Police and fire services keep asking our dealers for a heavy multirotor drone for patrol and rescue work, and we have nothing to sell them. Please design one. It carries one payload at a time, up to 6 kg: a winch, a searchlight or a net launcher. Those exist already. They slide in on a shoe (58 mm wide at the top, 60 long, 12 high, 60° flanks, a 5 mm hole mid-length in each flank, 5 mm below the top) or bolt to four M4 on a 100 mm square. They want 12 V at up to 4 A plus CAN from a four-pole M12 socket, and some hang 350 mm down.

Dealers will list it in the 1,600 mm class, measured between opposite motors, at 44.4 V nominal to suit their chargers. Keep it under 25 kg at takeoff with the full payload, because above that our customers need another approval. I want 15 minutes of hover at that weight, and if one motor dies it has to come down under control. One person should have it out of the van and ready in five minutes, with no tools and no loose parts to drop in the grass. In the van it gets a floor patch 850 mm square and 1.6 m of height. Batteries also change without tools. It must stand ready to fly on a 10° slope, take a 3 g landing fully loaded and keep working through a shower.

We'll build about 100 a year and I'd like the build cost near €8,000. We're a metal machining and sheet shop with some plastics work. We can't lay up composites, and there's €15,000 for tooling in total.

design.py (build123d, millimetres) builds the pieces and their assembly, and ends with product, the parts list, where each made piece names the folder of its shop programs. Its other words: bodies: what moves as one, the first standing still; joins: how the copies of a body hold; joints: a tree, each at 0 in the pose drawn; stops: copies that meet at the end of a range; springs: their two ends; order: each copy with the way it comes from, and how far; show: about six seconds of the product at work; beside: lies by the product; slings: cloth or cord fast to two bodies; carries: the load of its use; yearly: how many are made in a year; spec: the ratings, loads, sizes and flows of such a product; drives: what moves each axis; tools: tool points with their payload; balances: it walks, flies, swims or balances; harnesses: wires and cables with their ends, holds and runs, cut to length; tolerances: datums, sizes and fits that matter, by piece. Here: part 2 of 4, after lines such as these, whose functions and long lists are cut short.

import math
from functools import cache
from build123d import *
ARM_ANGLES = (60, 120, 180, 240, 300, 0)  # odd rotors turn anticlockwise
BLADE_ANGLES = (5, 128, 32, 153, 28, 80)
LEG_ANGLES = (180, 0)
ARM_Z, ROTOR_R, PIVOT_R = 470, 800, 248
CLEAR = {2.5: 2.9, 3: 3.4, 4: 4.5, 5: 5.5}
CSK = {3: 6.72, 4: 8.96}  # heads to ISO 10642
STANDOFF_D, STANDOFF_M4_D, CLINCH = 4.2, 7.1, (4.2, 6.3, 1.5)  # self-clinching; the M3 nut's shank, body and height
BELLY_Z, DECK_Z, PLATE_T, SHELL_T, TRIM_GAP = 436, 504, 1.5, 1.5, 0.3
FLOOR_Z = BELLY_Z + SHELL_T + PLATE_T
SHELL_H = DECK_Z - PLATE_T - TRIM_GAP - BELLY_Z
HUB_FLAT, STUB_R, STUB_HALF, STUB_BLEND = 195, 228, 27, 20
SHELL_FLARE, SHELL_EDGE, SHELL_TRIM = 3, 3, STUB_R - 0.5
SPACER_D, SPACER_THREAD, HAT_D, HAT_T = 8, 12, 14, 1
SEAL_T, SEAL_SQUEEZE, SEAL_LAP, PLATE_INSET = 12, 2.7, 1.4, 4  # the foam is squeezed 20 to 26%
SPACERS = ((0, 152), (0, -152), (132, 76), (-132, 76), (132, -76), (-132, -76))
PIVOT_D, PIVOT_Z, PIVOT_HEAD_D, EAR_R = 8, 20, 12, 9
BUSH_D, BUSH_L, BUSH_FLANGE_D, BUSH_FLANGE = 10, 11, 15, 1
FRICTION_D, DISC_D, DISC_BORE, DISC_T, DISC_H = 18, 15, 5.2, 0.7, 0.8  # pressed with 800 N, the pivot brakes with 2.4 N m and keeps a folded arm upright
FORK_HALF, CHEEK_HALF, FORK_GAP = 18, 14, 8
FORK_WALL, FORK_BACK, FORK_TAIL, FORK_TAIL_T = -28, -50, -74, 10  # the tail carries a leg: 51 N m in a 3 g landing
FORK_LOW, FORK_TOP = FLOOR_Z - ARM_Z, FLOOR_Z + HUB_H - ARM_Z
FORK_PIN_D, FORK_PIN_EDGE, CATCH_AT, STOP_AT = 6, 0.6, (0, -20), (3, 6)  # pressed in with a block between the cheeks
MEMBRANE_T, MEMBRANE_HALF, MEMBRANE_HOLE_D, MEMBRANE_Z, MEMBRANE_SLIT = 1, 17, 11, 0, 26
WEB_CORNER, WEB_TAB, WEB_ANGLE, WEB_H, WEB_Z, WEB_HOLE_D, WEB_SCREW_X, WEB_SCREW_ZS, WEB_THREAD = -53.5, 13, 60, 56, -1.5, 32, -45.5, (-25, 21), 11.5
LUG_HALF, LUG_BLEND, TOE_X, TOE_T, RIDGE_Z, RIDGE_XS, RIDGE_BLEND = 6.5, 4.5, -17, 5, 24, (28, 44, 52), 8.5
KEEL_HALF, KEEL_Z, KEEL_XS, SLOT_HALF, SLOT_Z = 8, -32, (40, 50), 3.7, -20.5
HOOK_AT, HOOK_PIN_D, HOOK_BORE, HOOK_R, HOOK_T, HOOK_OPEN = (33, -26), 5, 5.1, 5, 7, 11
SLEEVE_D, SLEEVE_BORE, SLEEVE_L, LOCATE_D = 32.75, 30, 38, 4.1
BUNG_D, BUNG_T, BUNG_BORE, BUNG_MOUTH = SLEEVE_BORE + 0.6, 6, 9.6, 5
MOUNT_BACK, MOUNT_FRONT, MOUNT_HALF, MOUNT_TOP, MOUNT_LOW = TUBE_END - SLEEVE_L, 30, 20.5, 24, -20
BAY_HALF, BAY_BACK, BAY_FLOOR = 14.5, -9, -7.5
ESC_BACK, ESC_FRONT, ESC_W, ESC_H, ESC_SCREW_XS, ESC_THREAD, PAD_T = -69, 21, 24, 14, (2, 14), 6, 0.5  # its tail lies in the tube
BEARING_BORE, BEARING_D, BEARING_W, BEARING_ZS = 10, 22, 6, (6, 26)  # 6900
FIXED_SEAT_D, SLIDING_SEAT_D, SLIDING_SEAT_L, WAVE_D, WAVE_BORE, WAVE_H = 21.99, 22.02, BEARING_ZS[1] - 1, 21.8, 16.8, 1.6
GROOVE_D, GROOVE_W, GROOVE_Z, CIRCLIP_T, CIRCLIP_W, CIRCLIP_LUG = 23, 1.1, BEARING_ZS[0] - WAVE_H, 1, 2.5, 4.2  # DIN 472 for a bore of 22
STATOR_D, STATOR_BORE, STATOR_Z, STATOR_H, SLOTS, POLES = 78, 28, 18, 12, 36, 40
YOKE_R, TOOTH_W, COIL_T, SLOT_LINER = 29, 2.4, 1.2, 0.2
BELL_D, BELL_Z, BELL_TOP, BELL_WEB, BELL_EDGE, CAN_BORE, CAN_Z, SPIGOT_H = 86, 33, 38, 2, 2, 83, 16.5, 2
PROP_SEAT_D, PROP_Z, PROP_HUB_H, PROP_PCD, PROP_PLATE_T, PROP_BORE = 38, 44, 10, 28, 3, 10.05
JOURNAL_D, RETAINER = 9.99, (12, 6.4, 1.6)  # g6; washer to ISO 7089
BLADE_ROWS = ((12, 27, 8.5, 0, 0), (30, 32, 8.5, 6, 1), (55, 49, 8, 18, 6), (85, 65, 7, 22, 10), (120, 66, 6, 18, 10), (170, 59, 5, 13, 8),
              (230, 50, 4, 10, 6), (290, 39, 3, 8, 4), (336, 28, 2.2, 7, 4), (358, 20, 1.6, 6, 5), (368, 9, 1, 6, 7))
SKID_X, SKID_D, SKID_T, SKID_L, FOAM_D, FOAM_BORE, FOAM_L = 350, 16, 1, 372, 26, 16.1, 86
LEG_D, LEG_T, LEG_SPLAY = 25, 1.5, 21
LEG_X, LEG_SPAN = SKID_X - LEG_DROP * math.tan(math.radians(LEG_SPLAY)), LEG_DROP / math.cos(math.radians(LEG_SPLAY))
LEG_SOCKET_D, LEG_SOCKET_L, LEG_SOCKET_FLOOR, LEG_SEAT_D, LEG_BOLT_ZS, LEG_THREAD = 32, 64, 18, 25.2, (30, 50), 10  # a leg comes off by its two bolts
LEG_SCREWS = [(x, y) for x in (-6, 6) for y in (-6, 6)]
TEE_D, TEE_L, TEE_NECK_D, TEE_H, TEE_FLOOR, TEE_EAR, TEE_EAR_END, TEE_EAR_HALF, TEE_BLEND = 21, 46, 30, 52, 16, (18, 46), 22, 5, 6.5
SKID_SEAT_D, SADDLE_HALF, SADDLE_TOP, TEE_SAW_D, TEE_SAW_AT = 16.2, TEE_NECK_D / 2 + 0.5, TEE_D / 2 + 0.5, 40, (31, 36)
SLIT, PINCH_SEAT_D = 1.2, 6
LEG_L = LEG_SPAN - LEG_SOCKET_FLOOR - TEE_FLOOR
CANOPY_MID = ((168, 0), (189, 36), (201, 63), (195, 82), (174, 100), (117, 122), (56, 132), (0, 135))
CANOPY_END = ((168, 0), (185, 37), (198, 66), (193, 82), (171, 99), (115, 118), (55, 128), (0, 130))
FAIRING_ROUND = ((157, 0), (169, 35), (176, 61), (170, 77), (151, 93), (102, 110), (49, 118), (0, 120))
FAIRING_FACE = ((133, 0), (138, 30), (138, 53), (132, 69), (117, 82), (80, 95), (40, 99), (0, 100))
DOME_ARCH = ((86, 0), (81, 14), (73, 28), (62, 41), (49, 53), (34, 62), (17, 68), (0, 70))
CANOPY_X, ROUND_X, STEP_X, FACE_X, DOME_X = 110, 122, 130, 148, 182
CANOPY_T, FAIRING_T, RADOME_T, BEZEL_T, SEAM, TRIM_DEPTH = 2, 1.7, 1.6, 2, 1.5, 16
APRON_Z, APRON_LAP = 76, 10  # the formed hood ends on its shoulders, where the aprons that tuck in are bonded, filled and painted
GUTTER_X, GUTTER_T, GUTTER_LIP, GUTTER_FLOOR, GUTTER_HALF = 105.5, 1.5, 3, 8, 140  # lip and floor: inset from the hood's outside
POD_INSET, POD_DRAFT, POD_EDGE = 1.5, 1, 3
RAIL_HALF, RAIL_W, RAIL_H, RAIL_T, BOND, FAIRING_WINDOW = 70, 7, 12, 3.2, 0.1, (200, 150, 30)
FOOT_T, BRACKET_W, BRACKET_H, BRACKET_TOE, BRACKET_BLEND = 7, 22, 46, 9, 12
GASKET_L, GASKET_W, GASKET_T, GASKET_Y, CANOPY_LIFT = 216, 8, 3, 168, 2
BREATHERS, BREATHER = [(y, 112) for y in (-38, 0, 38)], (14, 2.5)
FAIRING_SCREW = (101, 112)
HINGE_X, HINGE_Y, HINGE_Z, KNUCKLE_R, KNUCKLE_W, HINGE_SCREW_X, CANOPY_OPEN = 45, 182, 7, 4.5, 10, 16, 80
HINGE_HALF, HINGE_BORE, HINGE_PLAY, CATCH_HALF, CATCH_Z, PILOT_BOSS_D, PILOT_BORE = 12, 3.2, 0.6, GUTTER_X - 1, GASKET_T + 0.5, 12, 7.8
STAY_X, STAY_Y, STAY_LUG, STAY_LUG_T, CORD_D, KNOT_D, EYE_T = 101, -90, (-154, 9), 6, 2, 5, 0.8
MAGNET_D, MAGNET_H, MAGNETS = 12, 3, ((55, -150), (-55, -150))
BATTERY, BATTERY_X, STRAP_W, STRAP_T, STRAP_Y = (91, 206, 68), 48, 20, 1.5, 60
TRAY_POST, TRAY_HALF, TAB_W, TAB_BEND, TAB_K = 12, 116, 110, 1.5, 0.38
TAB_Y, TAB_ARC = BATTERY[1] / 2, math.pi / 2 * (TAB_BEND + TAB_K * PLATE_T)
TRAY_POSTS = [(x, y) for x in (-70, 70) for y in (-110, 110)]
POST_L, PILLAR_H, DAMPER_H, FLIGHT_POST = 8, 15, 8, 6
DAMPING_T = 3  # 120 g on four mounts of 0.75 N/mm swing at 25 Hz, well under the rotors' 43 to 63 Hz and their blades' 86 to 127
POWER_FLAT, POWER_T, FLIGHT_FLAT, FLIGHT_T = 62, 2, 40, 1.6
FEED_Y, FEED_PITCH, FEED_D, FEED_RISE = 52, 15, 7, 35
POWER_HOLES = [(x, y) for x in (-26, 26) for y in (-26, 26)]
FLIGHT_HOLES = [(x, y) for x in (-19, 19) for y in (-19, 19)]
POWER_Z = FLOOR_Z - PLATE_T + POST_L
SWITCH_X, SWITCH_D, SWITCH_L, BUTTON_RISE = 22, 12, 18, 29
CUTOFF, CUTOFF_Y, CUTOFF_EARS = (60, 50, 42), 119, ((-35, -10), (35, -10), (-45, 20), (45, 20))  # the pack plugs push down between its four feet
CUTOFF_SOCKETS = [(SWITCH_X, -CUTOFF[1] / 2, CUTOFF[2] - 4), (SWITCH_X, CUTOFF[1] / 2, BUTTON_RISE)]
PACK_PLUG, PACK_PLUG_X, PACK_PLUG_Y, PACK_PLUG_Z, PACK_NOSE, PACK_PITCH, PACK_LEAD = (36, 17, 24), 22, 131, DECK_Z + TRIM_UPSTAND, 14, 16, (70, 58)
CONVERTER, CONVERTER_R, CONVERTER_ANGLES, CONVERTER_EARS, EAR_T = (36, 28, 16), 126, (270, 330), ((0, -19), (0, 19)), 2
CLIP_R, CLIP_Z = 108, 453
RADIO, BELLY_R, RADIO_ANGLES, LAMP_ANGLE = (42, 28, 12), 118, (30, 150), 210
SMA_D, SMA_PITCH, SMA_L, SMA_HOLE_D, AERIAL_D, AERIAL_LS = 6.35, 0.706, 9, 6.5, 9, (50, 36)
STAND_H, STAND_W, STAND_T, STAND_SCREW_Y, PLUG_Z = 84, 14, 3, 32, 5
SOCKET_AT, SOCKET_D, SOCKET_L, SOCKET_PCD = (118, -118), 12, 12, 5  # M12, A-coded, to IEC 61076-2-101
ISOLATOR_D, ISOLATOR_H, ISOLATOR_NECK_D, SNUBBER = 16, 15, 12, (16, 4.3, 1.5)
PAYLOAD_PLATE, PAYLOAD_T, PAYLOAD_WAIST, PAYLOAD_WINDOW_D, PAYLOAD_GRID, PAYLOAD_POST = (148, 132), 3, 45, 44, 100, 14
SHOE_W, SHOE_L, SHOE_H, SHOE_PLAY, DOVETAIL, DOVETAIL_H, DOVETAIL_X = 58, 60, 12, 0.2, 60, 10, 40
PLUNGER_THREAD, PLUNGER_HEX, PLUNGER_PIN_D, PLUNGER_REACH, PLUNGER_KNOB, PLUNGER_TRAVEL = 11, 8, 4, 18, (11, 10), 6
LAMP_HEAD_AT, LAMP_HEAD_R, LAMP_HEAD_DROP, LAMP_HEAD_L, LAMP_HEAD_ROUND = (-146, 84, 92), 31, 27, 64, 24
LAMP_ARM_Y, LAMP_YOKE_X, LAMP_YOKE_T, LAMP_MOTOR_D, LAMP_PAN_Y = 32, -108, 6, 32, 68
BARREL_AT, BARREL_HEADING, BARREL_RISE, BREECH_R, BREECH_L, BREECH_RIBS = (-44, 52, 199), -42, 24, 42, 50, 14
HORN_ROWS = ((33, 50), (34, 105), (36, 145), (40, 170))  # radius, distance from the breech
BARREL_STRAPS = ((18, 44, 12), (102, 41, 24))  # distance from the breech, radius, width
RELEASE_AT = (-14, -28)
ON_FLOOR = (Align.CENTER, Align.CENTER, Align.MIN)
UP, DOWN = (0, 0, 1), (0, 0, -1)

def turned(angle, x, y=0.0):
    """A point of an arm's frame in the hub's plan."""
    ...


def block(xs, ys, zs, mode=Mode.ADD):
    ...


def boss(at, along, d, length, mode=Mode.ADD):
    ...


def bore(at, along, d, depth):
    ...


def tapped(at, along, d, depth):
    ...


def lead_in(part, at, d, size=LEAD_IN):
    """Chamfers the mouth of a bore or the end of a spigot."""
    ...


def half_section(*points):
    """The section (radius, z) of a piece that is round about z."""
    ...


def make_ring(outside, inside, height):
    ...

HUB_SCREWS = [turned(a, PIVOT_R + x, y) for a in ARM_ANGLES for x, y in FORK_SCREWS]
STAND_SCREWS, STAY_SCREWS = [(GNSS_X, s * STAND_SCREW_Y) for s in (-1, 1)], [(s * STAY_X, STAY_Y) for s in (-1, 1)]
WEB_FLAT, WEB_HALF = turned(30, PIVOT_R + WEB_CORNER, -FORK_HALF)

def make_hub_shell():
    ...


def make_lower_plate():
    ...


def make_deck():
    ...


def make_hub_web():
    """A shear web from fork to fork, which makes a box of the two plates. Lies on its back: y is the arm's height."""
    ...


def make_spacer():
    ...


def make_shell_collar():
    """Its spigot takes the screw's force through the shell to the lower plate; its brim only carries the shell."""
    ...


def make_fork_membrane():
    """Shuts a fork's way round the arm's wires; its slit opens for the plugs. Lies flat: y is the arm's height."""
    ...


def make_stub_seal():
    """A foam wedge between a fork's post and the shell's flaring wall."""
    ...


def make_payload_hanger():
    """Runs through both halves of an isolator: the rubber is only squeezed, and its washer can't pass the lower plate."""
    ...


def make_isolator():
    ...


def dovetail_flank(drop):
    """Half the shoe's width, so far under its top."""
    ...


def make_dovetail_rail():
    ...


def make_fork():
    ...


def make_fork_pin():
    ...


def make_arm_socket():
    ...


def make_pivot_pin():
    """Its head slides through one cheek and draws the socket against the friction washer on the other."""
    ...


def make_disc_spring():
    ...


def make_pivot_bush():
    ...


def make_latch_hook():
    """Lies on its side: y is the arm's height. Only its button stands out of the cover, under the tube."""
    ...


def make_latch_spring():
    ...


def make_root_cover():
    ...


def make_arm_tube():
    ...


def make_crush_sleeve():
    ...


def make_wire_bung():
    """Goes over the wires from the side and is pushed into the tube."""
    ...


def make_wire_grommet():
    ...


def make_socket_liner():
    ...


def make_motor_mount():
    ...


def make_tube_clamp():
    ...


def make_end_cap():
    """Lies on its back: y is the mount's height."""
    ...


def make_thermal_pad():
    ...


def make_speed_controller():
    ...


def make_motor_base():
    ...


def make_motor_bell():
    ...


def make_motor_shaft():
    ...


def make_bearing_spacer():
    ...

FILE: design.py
def make_circlip():
    with BuildPart() as clip:
        with BuildSketch():
            Circle(GROOVE_D / 2)
            Circle(GROOVE_D / 2 - CIRCLIP_W, mode=Mode.SUBTRACT)
            with PolarLocations(GROOVE_D / 2 - CIRCLIP_W, 2, -22, 88):
                Circle(CIRCLIP_LUG - CIRCLIP_W)
                Circle(1, mode=Mode.SUBTRACT)
            Rectangle(GROOVE_D, CIRCLIP_W, align=(Align.MIN, Align.CENTER), mode=Mode.SUBTRACT)
        extrude(amount=CIRCLIP_T)
    return clip.part


def make_stator_core():
    with BuildPart() as core:
        with BuildSketch():
            Circle(STATOR_D / 2)
            Circle(STATOR_D / 2 - 1, mode=Mode.SUBTRACT)
            with PolarLocations(STATOR_D / 2, SLOTS, 180 / SLOTS):
                Rectangle(4, 1.6, mode=Mode.SUBTRACT)
            with PolarLocations((YOKE_R + STATOR_D / 2 - 1) / 2, SLOTS):
                Rectangle(STATOR_D / 2 - YOKE_R, TOOTH_W)
            Circle(YOKE_R)
            with PolarLocations(21, 6, 30):
                Circle(5, mode=Mode.SUBTRACT)
            Circle(STATOR_BORE / 2, mode=Mode.SUBTRACT)
        extrude(amount=STATOR_H)
    return core.part


def make_stator_winding():
    with BuildPart() as coil:
        with BuildSketch(Plane.YZ.offset(YOKE_R + 0.2)):
            with Locations((0, STATOR_H / 2)):
                Rectangle(TOOTH_W + 2 * COIL_T, STATOR_H + 5)
                Rectangle(TOOTH_W + 2 * SLOT_LINER, STATOR_H + 2 * SLOT_LINER, mode=Mode.SUBTRACT)
        extrude(amount=STATOR_D / 2 - YOKE_R - 1.5)
    with BuildPart() as winding:
        with PolarLocations(0, SLOTS):
            add(coil.part)
        with Locations((0, 0, -1.5)):
            add(make_ring(2 * YOKE_R + 3, 2 * YOKE_R - 3, 1.5))  # the wires from coil to coil
    return winding.part


def make_magnet_ring():
    with BuildPart() as can:
        add(make_ring(BELL_D, CAN_BORE, BELL_Z - CAN_Z))
        with BuildSketch(Plane.XY.offset(STATOR_Z - CAN_Z)):  # magnets
            with PolarLocations(STATOR_D / 2 + 0.5, POLES):
                Rectangle(2.2, 5, align=(Align.MIN, Align.CENTER))
        extrude(amount=STATOR_H)
    return can.part


def blade_section(hand, radius, chord, thickness, twist, sweep):
    """A cambered aerofoil; hand 1 leads toward +y."""
    lift = 0.3 * min(twist / 6, 1)
    upper = ((-0.5, 0.04), (-0.25, 0.3 + 0.6 * lift), (0.1, 0.5 + lift), (0.4, 0.32 + 0.4 * lift))
    lower = ((0.4, -0.32 + 0.4 * lift), (0.1, -0.5 + lift), (-0.25, -0.3 + 0.6 * lift), (-0.5, -0.04))
    points = [turned(twist, u * chord - sweep, v * thickness) for u, v in (*upper, (0.5, 0), *lower)]
    points = [(hand * y, z) for y, z in points]
    with BuildSketch(Plane.YZ.offset(radius)) as section:
        with BuildLine():
            Spline(*points)
            Line(points[-1], points[0])
        make_face()
    return section.sketch


def make_propeller(hand):
    with BuildPart() as blade:
        loft([blade_section(hand, *row) for row in BLADE_ROWS])
    with BuildPart() as propeller:
        with Locations((0, 0, PROP_HUB_H / 2 - 0.5)):
            with PolarLocations(0, 2):
                add(blade.part)
        Cylinder(PROP_SEAT_D / 2, PROP_HUB_H, align=ON_FLOOR)
        bore((0, 0, PROP_HUB_H), UP, PROP_SEAT_D + 1, PROP_HUB_H)
        Hole(BEARING_BORE / 2)
        with PolarLocations(PROP_PCD / 2, 4, 45):
            Hole(1.6)
    return propeller.part


def make_propeller_plate():
    with BuildPart() as plate:
        Cylinder(PROP_SEAT_D / 2, PROP_PLATE_T, align=ON_FLOOR)
        Hole(PROP_BORE / 2)
        with Locations((0, 0, PROP_PLATE_T)):
            with PolarLocations(PROP_PCD / 2, 4, 45):
                CounterSinkHole(CLEAR[3] / 2, CSK[3] / 2, counter_sink_angle=90)
    return plate.part


# ---------------------------------------------------------------- landing gear

LEG_FACE = Plane.XY.rotated((0, LEG_SPLAY, 0))  # the socket's face against the lower plate


def make_leg_socket():
    with BuildPart() as socket:
        boss((0, 0, -LEG_SOCKET_L), UP, LEG_SOCKET_D, LEG_SOCKET_L + LEG_SOCKET_D)
        split(bisect_by=LEG_FACE, keep=Keep.BOTTOM)
        bore((0, 0, -LEG_SOCKET_FLOOR), DOWN, LEG_SEAT_D, LEG_SOCKET_L)
        lead_in(socket, (0, 0, -LEG_SOCKET_L), LEG_SEAT_D)
        for z in LEG_BOLT_ZS:
            bore((-LEG_SOCKET_D, 0, -z), (1, 0, 0), LOCATE_D, 2 * LEG_SOCKET_D)
        for x, y in LEG_SCREWS:
            tapped(LEG_FACE.from_local_coords((x, y, 0)), -LEG_FACE.z_dir, 4, LEG_THREAD)
    return socket.part


def make_leg():
    with BuildPart() as leg:
        add(make_ring(LEG_D, LEG_D - 2 * LEG_T, LEG_L))
        for z in LEG_BOLT_ZS:
            bore((-LEG_D, 0, LEG_L + LEG_SOCKET_FLOOR - z), (1, 0, 0), LOCATE_D, 2 * LEG_D)
    return leg.part


def tee_plan(saddle=False):
    """The tee along the leg: neck and pinch ears, and lower down the saddle on the skid's barrel."""
    with BuildSketch() as plan:
        Circle(TEE_NECK_D / 2)
        Rectangle(TEE_EAR_END, 2 * TEE_EAR_HALF, align=(Align.MIN, Align.CENTER))
        if saddle:
            Rectangle(2 * SADDLE_TOP, 2 * SADDLE_HALF)
        fillet([v for v in plan.vertices() if abs(math.hypot(v.X, v.Y) - TEE_NECK_D / 2) < 0.01], TEE_BLEND)
    return plan.sketch


def tee_side():
    """The tee along the skid: the neck tapers into the barrel."""
    neck, ear = TEE_NECK_D / 2, TEE_EAR[1] - 4
    waist, root = (neck, TEE_FLOOR - 2), (neck, ear - TEE_EAR_END + neck)
    x, z = turned(math.degrees(math.atan2(waist[1], neck) - math.acos(TEE_D / 2 / math.hypot(*waist))), TEE_D / 2)
    with BuildSketch() as side:
        with BuildLine():
            ThreePointArc((-x, z), (0, -TEE_D / 2), (x, z))
            Polyline((x, z), waist, root, (TEE_EAR_END, ear), (TEE_EAR_END, TEE_H), (x - 2 * neck, TEE_H), (x - 2 * neck, 2 * waist[1] - z), (-x, z))
        make_face()
        fillet([side.vertices().sort_by_distance((*p, 0))[0] for p in (root, (TEE_EAR_END, ear))], TEE_BLEND)
    return side.sketch


def make_tee():
    with BuildPart() as tee:
        extrude(Plane.XY.offset(SADDLE_TOP) * tee_plan(), TEE_H - SADDLE_TOP)
        bore((0, 0, TEE_FLOOR), UP, LEG_SEAT_D, TEE_H)
        lead_in(tee, (0, 0, TEE_H), LEG_SEAT_D)
        extrude(tee_plan(saddle=True), SADDLE_TOP, both=True)
        extrude(Plane.XZ * tee_side(), TEE_L / 2, both=True, mode=Mode.INTERSECT)
        boss((0, -TEE_L / 2, 0), (0, 1, 0), TEE_D, TEE_L)
        bore((0, -TEE_L / 2, 0), (0, 1, 0), SKID_SEAT_D, TEE_L)
        lead_in(tee, (0, TEE_L / 2, 0), SKID_SEAT_D)
        with BuildSketch(Plane.XZ):
            SlotCenterPoint((TEE_SAW_AT[0], TEE_H), TEE_SAW_AT, TEE_SAW_D)
        extrude(amount=SLIT / 2, both=True, mode=Mode.SUBTRACT)
        x, z = TEE_EAR
        bore((x, 0, z), (0, -1, 0), 3, TEE_NECK_D)
        bore((x, 0, z), (0, 1, 0), CLEAR[3], TEE_NECK_D)
        bore((x, TEE_EAR_HALF - 0.5, z), (0, 1, 0), PINCH_SEAT_D, TEE_NECK_D)
    return tee.part


def make_skid():
    return make_ring(SKID_D, SKID_D - 2 * SKID_T, SKID_L)


def make_skid_sleeve():
    return make_ring(FOAM_D, FOAM_BORE, FOAM_L)


def make_skid_plug():
    with BuildPart() as plug:
        Cylinder(SKID_D / 2 + 2, 4, align=ON_FLOOR)
        fillet(plug.edges().sort_by(Axis.Z)[-1], 2)
        boss((0, 0, 0), DOWN, SKID_D - 2 * SKID_T, 12)
    return plug.part


# ---------------------------------------------------------------- canopy

def arch(x, half, inset=0.0, size=1.0):
    """The section across x through a half outline, inset from it; it runs on below the deck, where it is trimmed."""
    row = [Vector(x, y * size, z * size) for y, z in half]
    ways = [(b - a).normalized() for a, b in zip(row, row[1:])]
    tangents = [ways[0], *((a + b).normalized() for a, b in zip(ways, ways[1:])), Vector(0, -1, 0)]
    row = [p + Vector(0, -t.Z, t.Y) * inset for p, t in zip(row, tangents)]
    row.insert(0, row[0] - ways[0] * ((row[0].Z + size * (TRIM_DEPTH - abs(x) / 20)) / ways[0].Z))
    points = [*row, *(Vector(x, -p.Y, p.Z) for p in row[-2::-1])]
    steps = range(-8, 1) if half is DOME_ARCH else (-31.5, -30, -26, -23, -21, -18, -12, -6, 0)
    return Face(Wire([Edge.make_spline(points, parameters=[*steps, *(-s for s in steps[-2::-1])]), Edge.make_line(points[-1], points[0])]))


@cache
def canopy_body(inset):
    """The hood before its ends and floor are trimmed off."""
    reach = CANOPY_X + 8 + inset
    beyond = [tuple(m + (e - m) * (reach / CANOPY_X) ** 2 for m, e in zip(*pair)) for pair in zip(CANOPY_MID, CANOPY_END)]
    with BuildPart() as body:
        loft([arch(-reach, beyond, inset), arch(0, CANOPY_MID, inset), arch(reach, beyond, inset)])
    return body.part


def canopy_slice(inset, ys, zs):
    with BuildPart() as piece:
        block((SEAM - CANOPY_X, CANOPY_X - SEAM), ys, zs)
        add(canopy_body(inset), mode=Mode.INTERSECT)
    return piece.part


def make_canopy():
    with BuildPart() as canopy:
        add(canopy_slice(0, (-STUB_R, STUB_R), (APRON_Z, STUB_R)))
        add(canopy_body(CANOPY_T), mode=Mode.SUBTRACT)
    return canopy.part


def apron(side):
    """The hood's end below its shoulder, with a joggle that laps inside the hood's rim."""
    ys, butt = (0, side * STUB_R), APRON_Z - 2 * BOND
    with BuildPart() as joggle:
        add(canopy_slice(CANOPY_T / 2, ys, (APRON_Z - APRON_LAP / 2, butt)))
        add(canopy_slice(CANOPY_T + BOND, ys, (butt, APRON_Z + APRON_LAP)))
        add(canopy_body(2 * CANOPY_T), mode=Mode.SUBTRACT)
    with BuildPart() as wall:
        add(canopy_slice(0, ys, (CANOPY_LIFT, butt)))
        add(canopy_body(CANOPY_T), mode=Mode.SUBTRACT)
        add(joggle.part)
    return wall.part


def make_nose_apron():
    foot = CANOPY_END[0][0]
    with BuildPart() as rail:
        block((-CATCH_HALF, CATCH_HALF), (RAIL_W - foot, -STUB_R), (CATCH_Z, RAIL_H))
        for x, _ in STAY_SCREWS:
            block((x - 3.5, x + 3.5), (STAY_LUG[0] + 5, -STUB_R), (STAY_LUG[1], STAY_LUG[1] + STAY_LUG_T))
            bore((x, *STAY_LUG), UP, CORD_D + 0.5, STAY_LUG_T)
        for x, y in MAGNETS:
            block((x - 9, x + 9), (y + 9, -foot), (CATCH_Z, 3 * MAGNET_H))
            bore((x, y, 0), UP, MAGNET_D + 0.2, 2 * MAGNET_H)
        x, y = SPACERS[1]  # this screw's round head centres the nose between the fairings
        block((x - 4, x + 4), (y, -foot), (CATCH_Z, 3 * MAGNET_H))
        boss((x, y, TRIM_GAP), UP, PILOT_BOSS_D, 3 * MAGNET_H - TRIM_GAP)
        bore((x, y, 0), UP, PILOT_BORE, CATCH_Z)
        add(canopy_body(CANOPY_T / 2), mode=Mode.INTERSECT)
    with BuildPart() as nose:
        add(apron(-1))
        add(rail.part)
    return nose.part


def make_tail_apron():
    with BuildPart() as rail:  # with the hinge's two knuckles
        block((-RAIL_HALF, RAIL_HALF), (0, STUB_R), (HINGE_Z - 2, HINGE_Z + RAIL_H))
        add(canopy_body(-RAIL_T), mode=Mode.INTERSECT)
        with BuildSketch(Plane.YZ.offset(-HINGE_X), Plane.YZ.offset(HINGE_X)):
            with Locations((HINGE_Y - 8, HINGE_Z)):
                SlotCenterToCenter(16, 2 * KNUCKLE_R)
        extrude(amount=KNUCKLE_W / 2, both=True)
        bore((-RAIL_HALF, HINGE_Y, HINGE_Z), (1, 0, 0), HINGE_BORE, 2 * RAIL_HALF)
        add(canopy_body(CANOPY_T / 2), mode=Mode.SUBTRACT)
    with BuildPart() as tail:
        add(apron(1))
        add(rail.part)
    return tail.part


def stay_path(bight):
    """The cord's way with the canopy shut: from its eye aft to a bight beside the pack, and forward to its lug."""
    y, z = STAY_LUG
    with BuildLine(Plane.YZ) as path:
        FilletPolyline((STAY_Y + 4, 1.5), (STAY_Y + 14, 1.5), (STAY_Y + 40, 22), (bight, 22), (bight, 31), (y + 32, 31), (y + 12, 4), (y, 4), (y, z + STAY_LUG_T + 1), radius=4)
    return path.wire()


def make_canopy_stay():  # taut with the canopy open
    lug = Vector(HINGE_Y, HINGE_Z) + turned(-CANOPY_OPEN, STAY_LUG[0] - HINGE_Y, STAY_LUG[1] - HINGE_Z)
    length = (lug - Vector(STAY_Y + 4, 1.5)).length + STAY_LUG_T + 1
    path = stay_path((length - stay_path(0).length) / 2)
    with BuildPart() as stay:
        with BuildSketch(Plane(path @ 0, z_dir=path % 0)):
            Circle(CORD_D / 2)
        sweep(path=path)
        boss((0, STAY_LUG[0], STAY_LUG[1] + STAY_LUG_T), UP, KNOT_D, KNOT_D - 1)
        block((-1.5, 1.5), (STAY_Y + 3, STAY_Y + 9), (0, 3))
        boss((0, STAY_Y, 0), UP, 7, EYE_T)
        bore((0, STAY_Y, 0), UP, CLEAR[3], EYE_T)
    return stay.part


def fairing_body(wall):
    """The flank before trimming, or inset by its wall, the tool that it is drawn over."""
    with BuildPart() as body:
        loft([arch(CANOPY_X - 0.7 * wall, CANOPY_END, 0.7 * wall), arch(ROUND_X - 0.9 * wall, FAIRING_ROUND, 0.45 * wall), arch(STEP_X - wall, FAIRING_FACE, 0.15 * wall)])
    return body.part


def fairing_window():
    """The opening behind the radome, in y and z."""
    with BuildSketch() as window:
        RectangleRounded(*FAIRING_WINDOW)
    return window.sketch


def make_side_fairing():
    with BuildPart() as fairing:
        add(fairing_body(0))
        split(bisect_by=Plane.XY.offset(TRIM_GAP))
        add(fairing_body(FAIRING_T), mode=Mode.SUBTRACT)
        with BuildSketch(Plane.YZ):
            add(fairing_window())
            with Locations(*BREATHERS):
                SlotOverall(*BREATHER, rotation=90)
        extrude(amount=FACE_X, mode=Mode.SUBTRACT)
    return fairing.part


def make_seam_gutter():
    """Bonded inside a fairing, it laps under the hood's edge and leads what the seam lets in toward nose and tail."""
    with BuildPart() as flank:
        block((CANOPY_X, STEP_X), (-STUB_R, STUB_R), (0, STUB_R))
        add(fairing_body(FAIRING_T + BOND), mode=Mode.SUBTRACT)
    with BuildPart() as gutter:
        for inset, width, mode in ((GUTTER_LIP, GUTTER_T, Mode.ADD), (GUTTER_FLOOR, ROUND_X - GUTTER_X, Mode.ADD), (GUTTER_FLOOR + GUTTER_T, STEP_X - GUTTER_X, Mode.SUBTRACT)):
            extrude(arch(GUTTER_X, CANOPY_END, inset), width, dir=(1, 0, 0), mode=mode)
        block((0, STUB_R), (-GUTTER_HALF, GUTTER_HALF), (0, STUB_R), Mode.INTERSECT)
        add(flank.part, mode=Mode.SUBTRACT)
    return gutter.part


def dome_body(wall):
    root = FACE_X - BEZEL_T - RADOME_T - 0.5
    with BuildPart() as dome:
        rows = [(root + (DOME_X - root - wall) * math.sin(a), math.cos(a)) for a in map(math.radians, (0, 18, 36, 54, 70, 82))]
        loft([arch(x, DOME_ARCH, wall * size, size) for x, size in rows])
    return dome.part


def radome_body(wall):
    """The pod with its dome before trimming, or inset by its wall, the tool that it is drawn over."""
    with BuildPart() as body:
        loft([arch(STEP_X - 3, FAIRING_FACE, POD_INSET + wall), arch(FACE_X - BEZEL_T - wall, FAIRING_FACE, POD_INSET + POD_DRAFT + wall)], ruled=True)
        fillet(body.faces().sort_by(Axis.X)[-1].edges().sort_by(SortBy.LENGTH)[-1], POD_EDGE - wall)
        add(dome_body(wall))
    return body.part


def make_radome():
    with BuildPart() as radome:
        block((STEP_X, STUB_R), (-STUB_R, STUB_R), (TRIM_GAP, STUB_R))
        add(radome_body(0), mode=Mode.INTERSECT)
        add(radome_body(RADOME_T), mode=Mode.SUBTRACT)
    return radome.part


def make_fairing_bracket():
    reach = STEP_X - FAIRING_T - BOND - FAIRING_SCREW[0]
    with BuildPart() as bracket:
        with BuildSketch(Plane.XZ) as side:
            Polygon((-BRACKET_TOE, 0), (reach, 0), (reach, BRACKET_H), (reach - 3, BRACKET_H), (reach - FOOT_T, FOOT_T), (-BRACKET_TOE, FOOT_T), align=None)
            fillet(side.vertices().sort_by_distance((reach - FOOT_T, FOOT_T, 0))[0], BRACKET_BLEND)
        extrude(amount=BRACKET_W / 2, both=True)
        Hole(CLEAR[3] / 2)
    return bracket.part


def make_dome_trim():
    """The flat arch round the dome, its outlines in arcs."""
    with BuildPart() as trim:
        with BuildSketch():
            with BuildLine():
                for half, size in ((FAIRING_FACE, 1), (DOME_ARCH, 1.012)):
                    row = [(y * size, z * size) for y, z in half]
                    row += [(-y, z) for y, z in row[-2::-1]]
                    for k in range(0, len(row) - 2, 2):
                        ThreePointArc(*row[k:k + 3])
                for s in (1, -1):
                    Line((s * row[0][0], 0), (s * FAIRING_FACE[0][0], 0))
            make_face()
        extrude(amount=BEZEL_T)
    return trim.part


def make_hinge_block():
    with BuildPart() as hinge:
        with BuildSketch(Plane.YZ):
            Rectangle(2 * KNUCKLE_R, HINGE_Z, align=(Align.CENTER, Align.MIN))
            with Locations((0, HINGE_Z)):
                Circle(KNUCKLE_R)
                Circle(HINGE_BORE / 2, mode=Mode.SUBTRACT)
        extrude(amount=HINGE_HALF, both=True)
        Box(KNUCKLE_W + HINGE_PLAY, 30, 30, mode=Mode.SUBTRACT)
        with BuildSketch():
            SlotCenterToCenter(2 * HINGE_SCREW_X, 2 * KNUCKLE_R)
            with GridLocations(2 * HINGE_SCREW_X, 0, 2, 1):
                Circle(CLEAR[3] / 2, mode=Mode.SUBTRACT)
        extrude(amount=EAR_T)
    return hinge.part


def make_canopy_gasket():
    with BuildPart() as gasket:
        with BuildSketch():
            RectangleRounded(GASKET_L, GASKET_W, 1)
        extrude(amount=GASKET_T)
    return gasket.part


# ---------------------------------------------------------------- electrics

def tray_blank():
    with BuildPart() as blank:
        with BuildSketch():
            RectangleRounded(2 * BATTERY_X + BATTERY[0] + 10, 2 * TRAY_HALF, 8)
            with GridLocations(BATTERY_X + BATTERY[0] / 2 + 4, 2 * STRAP_Y, 3, 2):  # slots and notches for the straps
                RectangleRounded(8, STRAP_W + 4, 1.5, mode=Mode.SUBTRACT)
            with GridLocations(2 * BATTERY_X, 64, 2, 3):
                RectangleRounded(62, 50, 10, mode=Mode.SUBTRACT)
            with GridLocations(TAB_W + 3, 2 * TRAY_HALF, 2, 2):  # reliefs beside the end tabs
                SlotCenterToCenter(2 * (TRAY_HALF - TAB_Y + 1), 3, rotation=90, mode=Mode.SUBTRACT)
            with Locations(*TRAY_POSTS):
                Circle(CLEAR[3] / 2, mode=Mode.SUBTRACT)
        extrude(amount=PLATE_T)
    return blank.part


def make_battery_tray():
    """Its two upturned tabs stop the packs fore and aft."""
    with BuildPart() as tray:
        add(tray_blank())
        for s in (1, -1):
            block((-TAB_W / 2 - 1, TAB_W / 2 + 1), (s * TAB_Y, s * TRAY_HALF), (0, PLATE_T), Mode.SUBTRACT)
        with BuildSketch(Plane.YZ):
            with Locations((TAB_Y, PLATE_T + TAB_BEND)):
                Circle(TAB_BEND + PLATE_T)
                Circle(TAB_BEND, mode=Mode.SUBTRACT)
                Rectangle(10, 10, align=(Align.MIN, Align.MAX), mode=Mode.INTERSECT)
                with Locations((TAB_BEND, 0)):
                    Rectangle(PLATE_T, TRAY_HALF - TAB_Y - TAB_ARC, align=Align.MIN)
            mirror(about=Plane.YZ)
        extrude(amount=TAB_W / 2, both=True)
    return tray.part


def make_battery_strap():
    with BuildPart() as strap:
        with BuildSketch(Plane.XZ):
            RectangleRounded(BATTERY[0] + 2 * STRAP_T, BATTERY[2] + PLATE_T + 2 * STRAP_T, STRAP_T)
            Rectangle(BATTERY[0], BATTERY[2] + PLATE_T, mode=Mode.SUBTRACT)
        extrude(amount=STRAP_W / 2, both=True)
    return strap.part


def make_aerial_stand():
    """Lifts the compass away from the arm's supply leads, and the aerial above the packs."""
    with BuildPart() as stand:
        with BuildSketch(Plane.YZ):
            frame = Trapezoid(2 * STAND_SCREW_Y - 12, STAND_H, 80, align=(Align.CENTER, Align.MIN))
            Rectangle(2 * STAND_SCREW_Y + 10, STAND_T, align=(Align.CENTER, Align.MIN))
            offset(frame, -STAND_T, mode=Mode.SUBTRACT)
        extrude(amount=STAND_W / 2, both=True)
        with GridLocations(0, 2 * STAND_SCREW_Y, 1, 2):
            Hole(CLEAR[3] / 2)
    return stand.part


def make_damping_plate():
    with BuildPart() as plate:
        with BuildSketch():
            RectangleRounded(62, 62, 5)
            for points, d in ((POWER_HOLES, CLEAR[3]), (FLIGHT_HOLES, STANDOFF_D)):
                with Locations(*points):
                    Circle(d / 2, mode=Mode.SUBTRACT)
        extrude(amount=DAMPING_T)
    return plate.part


def make_board(flat, thickness, holes):
    """Twelve-sided: one edge faces each arm, and one each gap between arms."""
    with BuildPart() as board:
        with BuildSketch():
            RegularPolygon(flat, 12, major_radius=False, rotation=15)
            with Locations(*holes):
                Circle(1.6, mode=Mode.SUBTRACT)
        extrude(amount=thickness)
    return board.part


def make_power_board():
    with BuildPart() as board:
        add(make_board(POWER_FLAT, POWER_T, POWER_HOLES))
        with Locations((-FEED_PITCH / 2, FEED_Y), (FEED_PITCH / 2, FEED_Y)):
            Hole(FEED_D / 2)
    return board.part


def make_flight_board():
    return make_board(FLIGHT_FLAT, FLIGHT_T, FLIGHT_HOLES)


def make_case(size, ears=(), sockets=()):
    """A bought unit in a plain case, with its sockets' mouths and a strap under it for each pair of screw ears."""
    with BuildPart() as case:
        Box(*size, align=ON_FLOOR)
        fillet(case.edges().filter_by(Axis.Z), 3)
        for at in sockets:
            with Locations(at):
                Box(9.5, 8, 4.5, mode=Mode.SUBTRACT)
        if ears:
            with BuildSketch():
                for first, second in zip(ears[::2], ears[1::2]):
                    SlotCenterPoint((Vector(*first) + Vector(*second)) / 2, second, 9)
                with Locations(*ears):
                    Circle(CLEAR[3] / 2, mode=Mode.SUBTRACT)
            extrude(amount=EAR_T)
    return case.part

def pack_key():
    """A pack plug's nose from above: two cut corners let it in one way only."""
    with BuildSketch() as key:
        Rectangle(PACK_PLUG[0] - 4, PACK_PLUG[1] - 4)
        chamfer(key.vertices().group_by(Axis.X)[-1], 4)
    return key.sketch


def make_power_cutoff():
    """Its two pack sockets stand up through the deck."""
    mouth = Plane((0, PACK_PLUG_Y - CUTOFF_Y, PACK_PLUG_Z - POWER_Z))
    with BuildPart() as cutoff:
        add(make_case(CUTOFF, CUTOFF_EARS, CUTOFF_SOCKETS))
        with BuildSketch(mouth):
            RectangleRounded(2 * PACK_PLUG_X + PACK_PLUG[0], PACK_PLUG[1], 3)
        extrude(amount=CUTOFF[2] - mouth.origin.Z)
        with BuildSketch(mouth):
            with GridLocations(2 * PACK_PLUG_X, 0, 2, 1):
                add(pack_key())
        extrude(amount=-PACK_NOSE, mode=Mode.SUBTRACT)
    return cutoff.part


def make_pack_plug():
    with BuildPart() as plug:
        add(make_case(PACK_PLUG))
        extrude(pack_key(), -PACK_NOSE)
    return plug.part


def make_radio():
    """Its SMA socket points down through the lower plate, which is the aerial's ground plane."""
    with BuildPart() as radio:
        add(make_case(RADIO, sockets=[(-RADIO[0] / 2, 0, PLUG_Z)]))
        boss((0, 0, 0), DOWN, SMA_D, SMA_L)
    return radio.part


def make_aerial(length):
    with BuildPart() as aerial:
        boss((0, 0, 0), DOWN, AERIAL_D, length)
        fillet(aerial.edges().sort_by(Axis.Z)[0], 3)
        bore((0, 0, 0), DOWN, SMA_D, SMA_L)
    return aerial.part


def make_stud_mount(d, height, thread, stud, socket, sides=0):
    """A pillar or rubber mount: a stud below and a tapped hole above."""
    with BuildPart() as mount:
        with BuildSketch():
            RegularPolygon(d / 2, sides, major_radius=False) if sides else Circle(d / 2)
        extrude(amount=height)
        boss((0, 0, 0), DOWN, thread, stud)
        bore((0, 0, height), DOWN, thread, socket)
    return mount.part


def make_panel_unit(d, length):
    """A switch or socket: its bezel lies on z = 0, its threaded body below."""
    with BuildPart() as unit:
        Cylinder(d / 2 + 2.5, 3, align=ON_FLOOR)
        chamfer(unit.edges().sort_by(Axis.Z)[-1], 1)
        boss((0, 0, 0), DOWN, d, length)
        bore((0, 0, 3), DOWN, d - 3, 1)
    return unit.part


def make_status_lamp():
    with BuildPart() as lamp:
        add(make_panel_unit(SOCKET_D, SOCKET_L))
        boss((0, 0, 0), UP, SOCKET_D, 11)
        fillet(lamp.edges().sort_by(Axis.Z)[-1], 5)
    return lamp.part


def make_wire_clip():
    """The wires snap in from above."""
    height = CLIP_Z - FLOOR_Z
    with BuildPart() as clip:
        Box(16, 20, 2, align=ON_FLOOR)
        Box(6, 5, height, align=ON_FLOOR)
        boss((-3, 0, height), (1, 0, 0), BUNG_BORE + 3, 6)
        bore((-3, 0, height), (1, 0, 0), BUNG_BORE, 6)
        block((-3, 3), (-BUNG_MOUTH / 2, BUNG_MOUTH / 2), (height, height + BUNG_BORE), Mode.SUBTRACT)
    return clip.part


# ---------------------------------------------------------------- payloads

def payload_shoe():
    """The quick-release shoe that slides along y into the dovetail rails, with a hole for the plunger in each flank."""
    with BuildPart() as shoe:
        with BuildSketch(Plane.XZ):
            Polygon(*[(s * dovetail_flank(drop), SHOE_H - drop) for s, drop in ((-1, SHOE_H), (1, SHOE_H), (1, 0), (-1, 0))], align=None)
        extrude(amount=SHOE_L / 2, both=True)
        with BuildSketch():
            RectangleRounded(SHOE_W + 1, SHOE_L, 6)
        extrude(amount=SHOE_H, mode=Mode.INTERSECT)
        for s in (1, -1):
            bore((s * (DOVETAIL_X - PLUNGER_REACH - 1), 0, SHOE_H - DOVETAIL_H / 2), (s, 0, 0), PLUNGER_PIN_D + 1, SHOE_H)
    return shoe.part


def loose_lead(plane, points, d, plug):
    """A payload's own lead and its plug."""
    with BuildPart() as cord:
        with BuildLine(plane) as way:
            Spline(*points)
        path = way.wire()
        with BuildSketch(Plane(path @ 0, z_dir=path % 0)):
            Circle(d / 2)
        sweep(path=path)
        boss(path @ 0.99, path % 1, *plug)
    return cord.part


def corner_screws(half_x, half_y, heights):
    """The heads of the screws that hold a case's side plates to its corner posts."""
    for z in heights:
        for sx in (1, -1):
            for sy in (1, -1):
                boss((sx * (half_x - 7), sy * half_y, z), (0, sy, 0), 4, 1.5)
                boss((sx * half_x, sy * (half_y - 7), z), (sx, 0, 0), 4, 1.5)


def make_winch():
    with BuildPart() as winch:
        Box(140, 140, 54, align=ON_FLOOR)
        fillet(winch.edges().filter_by(Axis.Z), 4)
        with Locations((-33, -70, 28), (33, -70, 28)):
            with GridLocations(7.5, 0, 7, 1):
                Box(3, 16, 34, mode=Mode.SUBTRACT)
        corner_screws(70, 70, (12, 28, 44))
        block((-36, 40), (-36, 32), (54, 60))
        with Locations((2, -2, 60)):
            with GridLocations(58, 50, 2, 2):
                Cylinder(7, 16, align=ON_FLOOR)
        block((-36, 40), (-36, 32), (76, 80))
        block((-18, 26), (-30, 22), (80, 92))
        with Locations((4, -4, 92)):
            add(payload_shoe())
        boss((-70, -18, 14), (-1, 0, 0), 12, 8)
        add(loose_lead(Plane.XZ.offset(18), ((-76, 14), (-118, 9), (-145, 29), (-153, 61), (-138, 87), (-104, 101), (-72, 93)), 6, (12, 20)))
    return winch.part


def lamp_head():
    """A hood with a round back, a domed end and its window underneath. A motor on the arm of its bracket tilts it about y."""
    x, y, z = LAMP_HEAD_AT
    near, far = y - LAMP_HEAD_L / 2, y + LAMP_HEAD_L / 2
    with BuildPart() as head:
        with BuildSketch(Plane.XZ.offset(-y)):
            with Locations((x, z)):
                Circle(LAMP_HEAD_R)
                Rectangle(2 * LAMP_HEAD_R, LAMP_HEAD_R, align=(Align.CENTER, Align.MIN), mode=Mode.INTERSECT)
                Rectangle(2 * LAMP_HEAD_R, LAMP_HEAD_DROP, align=(Align.CENTER, Align.MAX))
        extrude(amount=LAMP_HEAD_L / 2, both=True)
        for end, radius in ((-1, LAMP_HEAD_ROUND), (0, 5)):
            fillet(head.faces().sort_by(Axis.Y)[end].edges().sort_by(Axis.Z)[1:], radius)
        bore((x, y - 3, z - LAMP_HEAD_DROP), UP, 50, 3)
        with Locations(Plane((x, y - 8, z), x_dir=(-1, 0, 0), z_dir=(0, 1, 0))):  # cooling grooves
            with PolarLocations(LAMP_HEAD_R, 5, 50, 100):
                Box(3, 3, LAMP_HEAD_L / 2, mode=Mode.SUBTRACT)
        boss((x, near, z), (0, -1, 0), LAMP_MOTOR_D + 10, 7)
        boss((x, near, z), (0, -1, 0), LAMP_MOTOR_D - 2, near - LAMP_ARM_Y)
        with BuildSketch(Plane.XZ.offset(-LAMP_ARM_Y)):
            with Locations((x, z)):
                Circle(LAMP_MOTOR_D / 2)
                Rectangle(LAMP_YOKE_X + LAMP_YOKE_T - x, LAMP_MOTOR_D, align=(Align.MIN, Align.CENTER))
        extrude(amount=LAMP_YOKE_T)
        with Locations(Plane((x, LAMP_ARM_Y - LAMP_YOKE_T, z), z_dir=(0, -1, 0))):
            with PolarLocations(10, 4, 45):
                Cylinder(2, 1.5, align=ON_FLOOR)
        with BuildSketch(Plane.YZ.offset(LAMP_YOKE_X)) as back:  # back of the bracket
            Polygon((LAMP_ARM_Y, z - LAMP_MOTOR_D / 2), (far, z - LAMP_MOTOR_D / 2), (far, z + 32), (LAMP_PAN_Y, z + 32), (LAMP_ARM_Y, z + LAMP_MOTOR_D / 2), align=None)
            fillet(back.vertices().sort_by(Axis.X)[2:], 6)
        extrude(amount=LAMP_YOKE_T)
        for dy in (10, 22):
            boss((LAMP_YOKE_X, y + dy, z + 26), (-1, 0, 0), 5, 3)
        boss((LAMP_YOKE_X + LAMP_YOKE_T, LAMP_PAN_Y, z), (1, 0, 0), LAMP_MOTOR_D + 8, 24)  # pan motor and its foot on the case
        boss((LAMP_YOKE_X + LAMP_YOKE_T, LAMP_PAN_Y, z), (1, 0, 0), LAMP_MOTOR_D - 2, 38)
        block((-68, -62), (LAMP_PAN_Y - 20, LAMP_PAN_Y + 20), (z - 66, z + 18))
    return head.part


def make_searchlight():
    with BuildPart() as lamp:
        Box(124, 186, 114, align=ON_FLOOR)
        fillet(lamp.edges().filter_by(Axis.Z), 4)
        with Locations(*[(x, -12, z) for x in (-62, 62) for z in (84, 30)]):
            with GridLocations(0, 8, 1, 18):
                Box(16, 4, 30, mode=Mode.SUBTRACT)
        with Locations((0, -93, 84), (0, -93, 40)):
            with GridLocations(12, 0, 8, 1):
                Box(5, 8, 28, mode=Mode.SUBTRACT)
        corner_screws(62, 93, (8, 32, 106))
        block((-52, 30), (-83, -55), (113.5, 114), Mode.SUBTRACT)  # bed of the rating plate
        with Locations((4, 10, 114)):
            add(payload_shoe())
        with Locations((4, 10, 114 + SHOE_H)):
            with GridLocations(20, 18, 2, 3):
                Box(17, 14, 8, mode=Mode.SUBTRACT)
        add(lamp_head())
    return lamp.part


def launcher_barrel():
    """Along z from its ribbed breech to the mouth of the net's horn, with x toward the yoke. Two straps with buckles hold it in its cradle."""
    with BuildPart() as barrel:
        revolve(half_section((0, 0), (BREECH_R - 5, 0), (BREECH_R, 5), (BREECH_R, BREECH_L), *HORN_ROWS, (HORN_ROWS[-1][0] - 3, HORN_ROWS[-1][1]),
                             (HORN_ROWS[-1][0] - 4, HORN_ROWS[-1][1] - 6), (0, HORN_ROWS[-1][1] - 6)), Axis.Z)
        with PolarLocations(BREECH_R, BREECH_RIBS):
            Box(5, 6, BREECH_L - 4, align=ON_FLOOR, mode=Mode.SUBTRACT)
        with BuildSketch(Plane.XY.offset(BREECH_L - 8)):  # cradle
            RegularPolygon(BREECH_R + 2, 8, major_radius=False, rotation=22.5)
            with Locations((-BREECH_R / 2, 0)):
                Rectangle(2 * BREECH_R, 3 * BREECH_R, align=(Align.MIN, Align.CENTER), mode=Mode.INTERSECT)
        extrude(amount=BARREL_STRAPS[1][0] - BREECH_L + 8)
        for z, radius, width in BARREL_STRAPS:
            boss((0, 0, z), UP, 2 * radius, width)
            with Locations(Rot(0, 0, -15) * Pos(radius, 0, z + width / 2)):
                Box(7, 20, width + 4)
                Box(8, 10, width, align=(Align.MIN, Align.CENTER, Align.CENTER), mode=Mode.SUBTRACT)
    return barrel.part


def launcher_release():
    """What hangs under the launcher's box: a swivel in a clevis, its fluted stem and a flange."""
    x, y = RELEASE_AT
    with BuildPart() as release:
        boss((x, y - 8, 96), DOWN, 14, 26)
        with Locations((x, y, 60)):
            Box(30, 42, 20)
        fillet(release.edges().filter_by(Axis.Y), 5)
        boss((x, y - 34, 60), (0, 1, 0), 8, 72)
        for dy in (-28, 32):
            with BuildSketch(Plane.XZ.offset(-y - dy)):
                Polygon((x - 3, 96), (x - 3, 72), (x - 7, 66), (x - 7, 34), (x + 7, 34), (x + 7, 66), (x + 3, 72), (x + 3, 96), align=None)
            extrude(amount=2, both=True)
        for dy in (-14, 14):
            boss((x - 15, y + dy, 60), (-1, 0, 0), 5, 2)
        with BuildSketch(Plane.XY.offset(14)):
            with Locations(RELEASE_AT):
                Circle(15)
                with PolarLocations(16, 8):
                    Circle(3, mode=Mode.SUBTRACT)
        extrude(amount=36)
        with Locations((x, y, 10)):
            Cone(42, 18, 8, align=ON_FLOOR)
        boss((x, y, 10), DOWN, 84, 3)
    return release.part


def make_net_launcher():
    """Stands on the four hollow posts through which it is bolted to the aircraft."""
    with BuildPart() as launcher:
        block((-62, 76), (-64, 72), (96, 145))
        fillet(launcher.edges().filter_by(Axis.Z), 3)
        with Locations((7, 4)):
            corner_screws(69, 68, (104, 120, 136))
        for y, d in ((57, 13), (-1, 6)):
            bore((-62, y, 121), (1, 0, 0), d, 6)
        bore((16, -21, 145), DOWN, 6, 4)
        block((-54, 68), (-64, -56), (96, 141), Mode.SUBTRACT)
        with GridLocations(PAYLOAD_GRID, PAYLOAD_GRID, 2, 2):
            Cylinder(3.5, 96, align=ON_FLOOR)
            Hole(CLEAR[4] / 2)
        block((-50, -22), (-74, -56), (98, 126))  # trigger servo, its pin, and the tilt servo with its horn and link
        boss((-26, -69, 98), DOWN, 5, 30)
        block((-12, 30), (-70, -56), (98, 128))
        for z in (106, 119):
            boss((2, -70, z), (0, -1, 0), 5, 2)
        boss((20, -70, 114), (0, -1, 0), 12, 5)
        with BuildSketch(Plane.XZ.offset(72)):
            SlotCenterPoint((31, 124), (42, 134), 6)
        extrude(amount=2)
        boss((42, -75, 134), (0, 1, 0), 4, 19)
        with BuildSketch(Plane.YZ.offset(-62)) as yoke:
            Polygon((-56, 145), (22, 145), (-56, 228), align=None)
            fillet(yoke.vertices().sort_by(Axis.Y)[-1], 7)
        extrude(amount=6)
        boss((-65, -47, 208), (1, 0, 0), 7, 12)
        boss((-56, -47, 208), (1, 0, 0), 14, 12)
        boss((-50, -47, 208), (*turned(BARREL_HEADING + 90, 1), 0.3), 12, 50)  # arm of the cradle
        add(launcher_release())
        with Locations(Pos(BARREL_AT) * Rot(0, 0, BARREL_HEADING) * Rot(0, 90 - BARREL_RISE, -90)):
            add(launcher_barrel())
        add(loose_lead(Plane.YZ.offset(-35), ((14, 143), (24, 156), (44, 154), (60, 160), (52, 172)), 3, (6, 14)))  # firing lead
        add(loose_lead(Plane.YZ.offset(-58), ((66, 104), (83, 92), (86, 73), (65, 65), (22, 58), (14, 40), (38, 18), (76, 9)), 5, (11, 16)))
    return launcher.part


# ---------------------------------------------------------------- standard parts

HEADS = {("ISO7380", 2.5): (4.7, 1.4), ("ISO7380", 3): (5.7, 1.65), ("ISO7380", 4): (7.6, 2.2), ("ISO7380", 5): (9.5, 2.75), ("ISO7380", 6): (10.5, 3.3),
         ("ISO4762", 3): (5.5, 3), ("ISO4762", 4): (7, 4), ("ISO10642", 3): (CSK[3], 1.86), ("TAPPING", 2.2): (4.2, 1.8)}
SCREWS = {"Fork screw": "ISO7380 M5x12", "Spacer screw": "ISO7380 M4x12", "Isolator screw": "ISO7380 M4x12", "Board screw": "ISO7380 M3x6",
          "Unit screw": "ISO7380 M3x6", "Deck screw": "ISO7380 M3x8", "Leg screw": "ISO4762 M4x20", "Leg bolt": "ISO7380 M4x40", "Tee screw": "ISO4762 M3x10",
          "Clamp screw": "ISO4762 M4x20", "Motor screw": "ISO4762 M4x40", "Controller screw": "ISO7380 M3x18", "Cap screw": "ISO7380 M2.5x8",
          "Retainer screw": "ISO7380 M6x10", "Propeller screw": "ISO10642 M3x20", "Hinge bolt": "ISO4762 M3x30", "Bracket screw": "ISO7380 M3x12",
          "Cover screw": "TAPPING 2.2x9.5", "Pivot screw": "ISO7380 M5x12", "Web screw": "ISO7380 M4x10", "Rail screw": "ISO7380 M4x12",
          "Phase screw": "ISO7380 M3x6", "Damper screw": "ISO7380 M3x6"}


@cache
def make_screw(use):
    standard, size = SCREWS[use].split()
    d, length = map(float, size.lstrip("M").split("x"))
    across, height = HEADS[standard, d]
    with BuildPart() as screw:
        boss((0, 0, 0), DOWN, d, length)
        if standard == "ISO4762":
            Cylinder(across / 2, height, align=ON_FLOOR)
        elif standard in ("ISO7380", "TAPPING"):
            with BuildSketch(Plane.XZ):
                with BuildLine():
                    Polyline((0.38 * d, height), (0, height), (0, 0), (across / 2, 0), (across / 2, 0.15 * height))
                    RadiusArc((0.38 * d, height), (across / 2, 0.15 * height), 1.2 * d)
                make_face()
            revolve(axis=Axis.Z)
        else:
            Cone(d / 2, across / 2, height, align=(Align.CENTER, Align.CENTER, Align.MAX))
        with BuildSketch(Plane.XY.offset(0 if standard == "ISO10642" else height)):
            RegularPolygon(0.31 * d, 6, major_radius=False)
        extrude(amount=-0.55 * height, mode=Mode.SUBTRACT)
    return screw.part


def make_nut(d, across, height, collar=0.0):
    with BuildPart() as nut:
        with BuildSketch():
            RegularPolygon(across / 2, 6, major_radius=False)
        extrude(amount=height)
        Cylinder(0.46 * across, height + collar, align=ON_FLOOR)
        Hole(d / 2)
    return nut.part


def make_clinch_nut():
    shank, across, height = CLINCH
    with BuildPart() as nut:
        Cylinder(across / 2, height, align=ON_FLOOR)
        boss((0, 0, 0), DOWN, shank, 0.9)
        Hole(1.5)
    return nut.part


# ---------------------------------------------------------------- places

ALONG_X, ALONG_Y, AGAINST_Y, FLIP = Rot(0, 90, 0), Rot(-90, 0, 0), Rot(90, 0, 0), Rot(180, 0, 0)
ROOTS = [Rot(0, 0, a) * Pos(PIVOT_R, 0, ARM_Z) for a in ARM_ANGLES]
TIPS = [Rot(0, 0, a) * Pos(ROTOR_R, 0, ARM_Z) for a in ARM_ANGLES]
MOTORS = [tip * Pos(0, 0, MOUNT_TOP) for tip in TIPS]
ROTORS = [motor * Rot(0, 0, blade - a) for motor, blade, a in zip(MOTORS, BLADE_ANGLES, ARM_ANGLES)]
HOOKS = [root * Pos(HOOK_AT[0], 0, HOOK_AT[1]) * ALONG_Y for root in ROOTS]
PIVOTS = [root * Pos(0, 0, PIVOT_Z) * ALONG_Y for root in ROOTS]
LEGS = [Rot(0, 0, a) * Pos(LEG_X, 0, FLOOR_Z - PLATE_T) * Rot(0, -LEG_SPLAY, 0) for a in LEG_ANGLES]
TEES = [leg * Pos(0, 0, -LEG_SPAN) for leg in LEGS]
SKID_ENDS = [tee * way * Pos(0, 0, SKID_L / 2) for tee in TEES for way in (ALONG_Y, AGAINST_Y)]
FLANKS = [Rot(0, 0, a) * Pos(0, 0, DECK_Z) for a in LEG_ANGLES]
HINGES = [Pos(s * HINGE_X, HINGE_Y, DECK_Z + HINGE_Z) * Rot(0, s * 90, 0) for s in (-1, 1)]
SWITCH = Pos(SWITCH_X, HUB_FLAT + SHELL_FLARE * (ARM_Z - BELLY_Z) / SHELL_H, ARM_Z) * Rot(-90 - math.degrees(math.atan(SHELL_FLARE / SHELL_H)), 0, 0)
RADIOS = [Rot(0, 0, a) * Pos(BELLY_R, 0, FLOOR_Z) for a in RADIO_ANGLES]
PAYLOAD_Z = FLOOR_Z - PLATE_T - ISOLATOR_H - PAYLOAD_T
PLUNGER = Pos(DOVETAIL_X, 0, PAYLOAD_Z - DOVETAIL_H / 2) * ALONG_X
ESC_Z = BAY_FLOOR + PAD_T

if __name__ == "__main__":
    fork, socket, pin, bush, cover = make_fork(), make_arm_socket(), make_pivot_pin(), make_pivot_bush(), make_root_cover()
    hook, spring, fork_pin, hook_pin = make_latch_hook(), make_latch_spring(), make_fork_pin(), Cylinder(HOOK_PIN_D / 2, 2 * KEEL_HALF, align=ON_FLOOR)
    disc_spring, friction_washer = make_disc_spring(), make_ring(FRICTION_D, PIVOT_D + 0.2, FORK_GAP - LUG_HALF)
    web, collar, membrane, radio, pack_plug = make_hub_web(), make_shell_collar(), make_fork_membrane(), make_radio(), make_pack_plug()
    tube, sleeve, bung, mount, clamp, cap = make_arm_tube(), make_crush_sleeve(), make_wire_bung(), make_motor_mount(), make_tube_clamp(), make_end_cap()
    pad, controller, dowel = make_thermal_pad(), make_speed_controller(), Cylinder(2, 10, align=ON_FLOOR)
    base, bell, shaft, distance, bore_clip = make_motor_base(), make_motor_bell(), make_motor_shaft(), make_bearing_spacer(), make_circlip()
    inner_ring, outer_ring = make_ring(13.8, BEARING_BORE, BEARING_W), make_ring(BEARING_D, 13.9, BEARING_W)
    core, winding, can, wave, washer = make_stator_core(), make_stator_winding(), make_magnet_ring(), make_ring(WAVE_D, WAVE_BORE, WAVE_H), make_ring(*RETAINER)
    left_hand, right_hand, prop_plate = make_propeller(1), make_propeller(-1), make_propeller_plate()
    leg_socket, leg, tee, skid, foam, plug = make_leg_socket(), make_leg(), make_tee(), make_skid(), make_skid_sleeve(), make_skid_plug()
    fairing, radome, trim, hinge, gasket = make_side_fairing(), make_radome(), make_dome_trim(), make_hinge_block(), make_canopy_gasket()
    stay, grommet, liner, gutter = make_canopy_stay(), make_wire_grommet(), make_socket_liner(), make_seam_gutter()
    seal, bracket, magnet = make_stub_seal(), make_fairing_bracket(), Cylinder(MAGNET_D / 2, MAGNET_H, align=ON_FLOOR)
    spacer, clip, strap, battery, converter = make_spacer(), make_wire_clip(), make_battery_strap(), make_case(BATTERY), make_case(CONVERTER, CONVERTER_EARS)
    post, tray_post, flight_post = (make_ring(STANDOFF_D, 3, h) for h in (POST_L, TRAY_POST, FLIGHT_POST))
    pillar, damper = make_stud_mount(5.5, PILLAR_H, 3, 6, 7, sides=6), make_stud_mount(8, DAMPER_H, 3, 6, 4.5)
    isolator, hanger, snubber, rail, payload_post = make_isolator(), make_payload_hanger(), make_ring(*SNUBBER), make_dovetail_rail(), make_ring(STANDOFF_M4_D, 4, PAYLOAD_POST)
    nut_3, nut_4, panel_nut, clinch_3 = make_nut(3, 5.5, 2.4, 1.6), make_nut(4, 7, 3.2, 1.8), make_nut(12, 18, 6), make_clinch_nut()
    assembly = Compound(children=[
        Pos(0, 0, FLOOR_Z - PLATE_T) * make_lower_plate(),  # Lower plate-1
        Pos(0, 0, DECK_Z - PLATE_T) * make_deck(),  # Deck-1
        Pos(0, 0, BELLY_Z) * make_hub_shell(),  # Hub shell-1
        *[Pos(*p, FLOOR_Z) * spacer for p in SPACERS],  # Spacer
        *[Pos(*p, BELLY_Z) * collar for p in SPACERS],  # Shell collar
        *[Pos(*p, BELLY_Z - HAT_T) * FLIP * make_screw("Spacer screw") for p in SPACERS],  # Spacer screw
        *[Pos(*p, DECK_Z) * make_screw("Spacer screw") for p in SPACERS],  # Spacer screw
        *[at * fork for at in ROOTS],  # Fork
        *[at * Pos(CATCH_AT[0], -CHEEK_HALF, CATCH_AT[1]) * ALONG_Y * fork_pin for at in ROOTS],  # Catch pin
        *[at * Pos(STOP_AT[0], -CHEEK_HALF, STOP_AT[1]) * ALONG_Y * fork_pin for at in ROOTS],  # Stop pin
        *[at * Plane.YZ.offset(FORK_BACK - MEMBRANE_T).location * membrane for at in ROOTS],  # Fork membrane
        *[Rot(0, 0, a + 30) * Pos(0, 0, ARM_Z) * Plane.YZ.offset(WEB_FLAT).location * web for a in ARM_ANGLES],  # Hub web
        *[at * Pos(WEB_SCREW_X, 0, z) * way * Pos(0, 0, FORK_HALF + PLATE_T) * make_screw("Web screw") for at in ROOTS for way in (ALONG_Y, AGAINST_Y) for z in WEB_SCREW_ZS],  # Web screw
        *[at * Pos(FORK_WALL - SEAL_T / 2, 0, FORK_LOW) * Rot(0, 0, a) * Pos(FORK_HALF - SEAL_SQUEEZE + SEAL_LAP, SEAL_T / 2) * AGAINST_Y * seal for at in ROOTS for a in (90, 270)],  # Stub seal
        *[Pos(*p, FLOOR_Z - PLATE_T) * FLIP * make_screw("Fork screw") for p in HUB_SCREWS],  # Fork screw
        *[Pos(*p, DECK_Z) * make_screw("Fork screw") for p in HUB_SCREWS],  # Fork screw
        *[at * Pos(0, 0, -LUG_HALF - BUSH_FLANGE) * pin for at in PIVOTS],  # Pivot pin
        *[at * Pos(0, 0, LUG_HALF) * friction_washer for at in PIVOTS],  # Friction washer
        *[at * Pos(0, 0, CHEEK_HALF) * disc_spring for at in PIVOTS],  # Disc spring
        *[at * Pos(0, 0, CHEEK_HALF + DISC_H) * make_screw("Pivot screw") for at in PIVOTS],  # Pivot screw
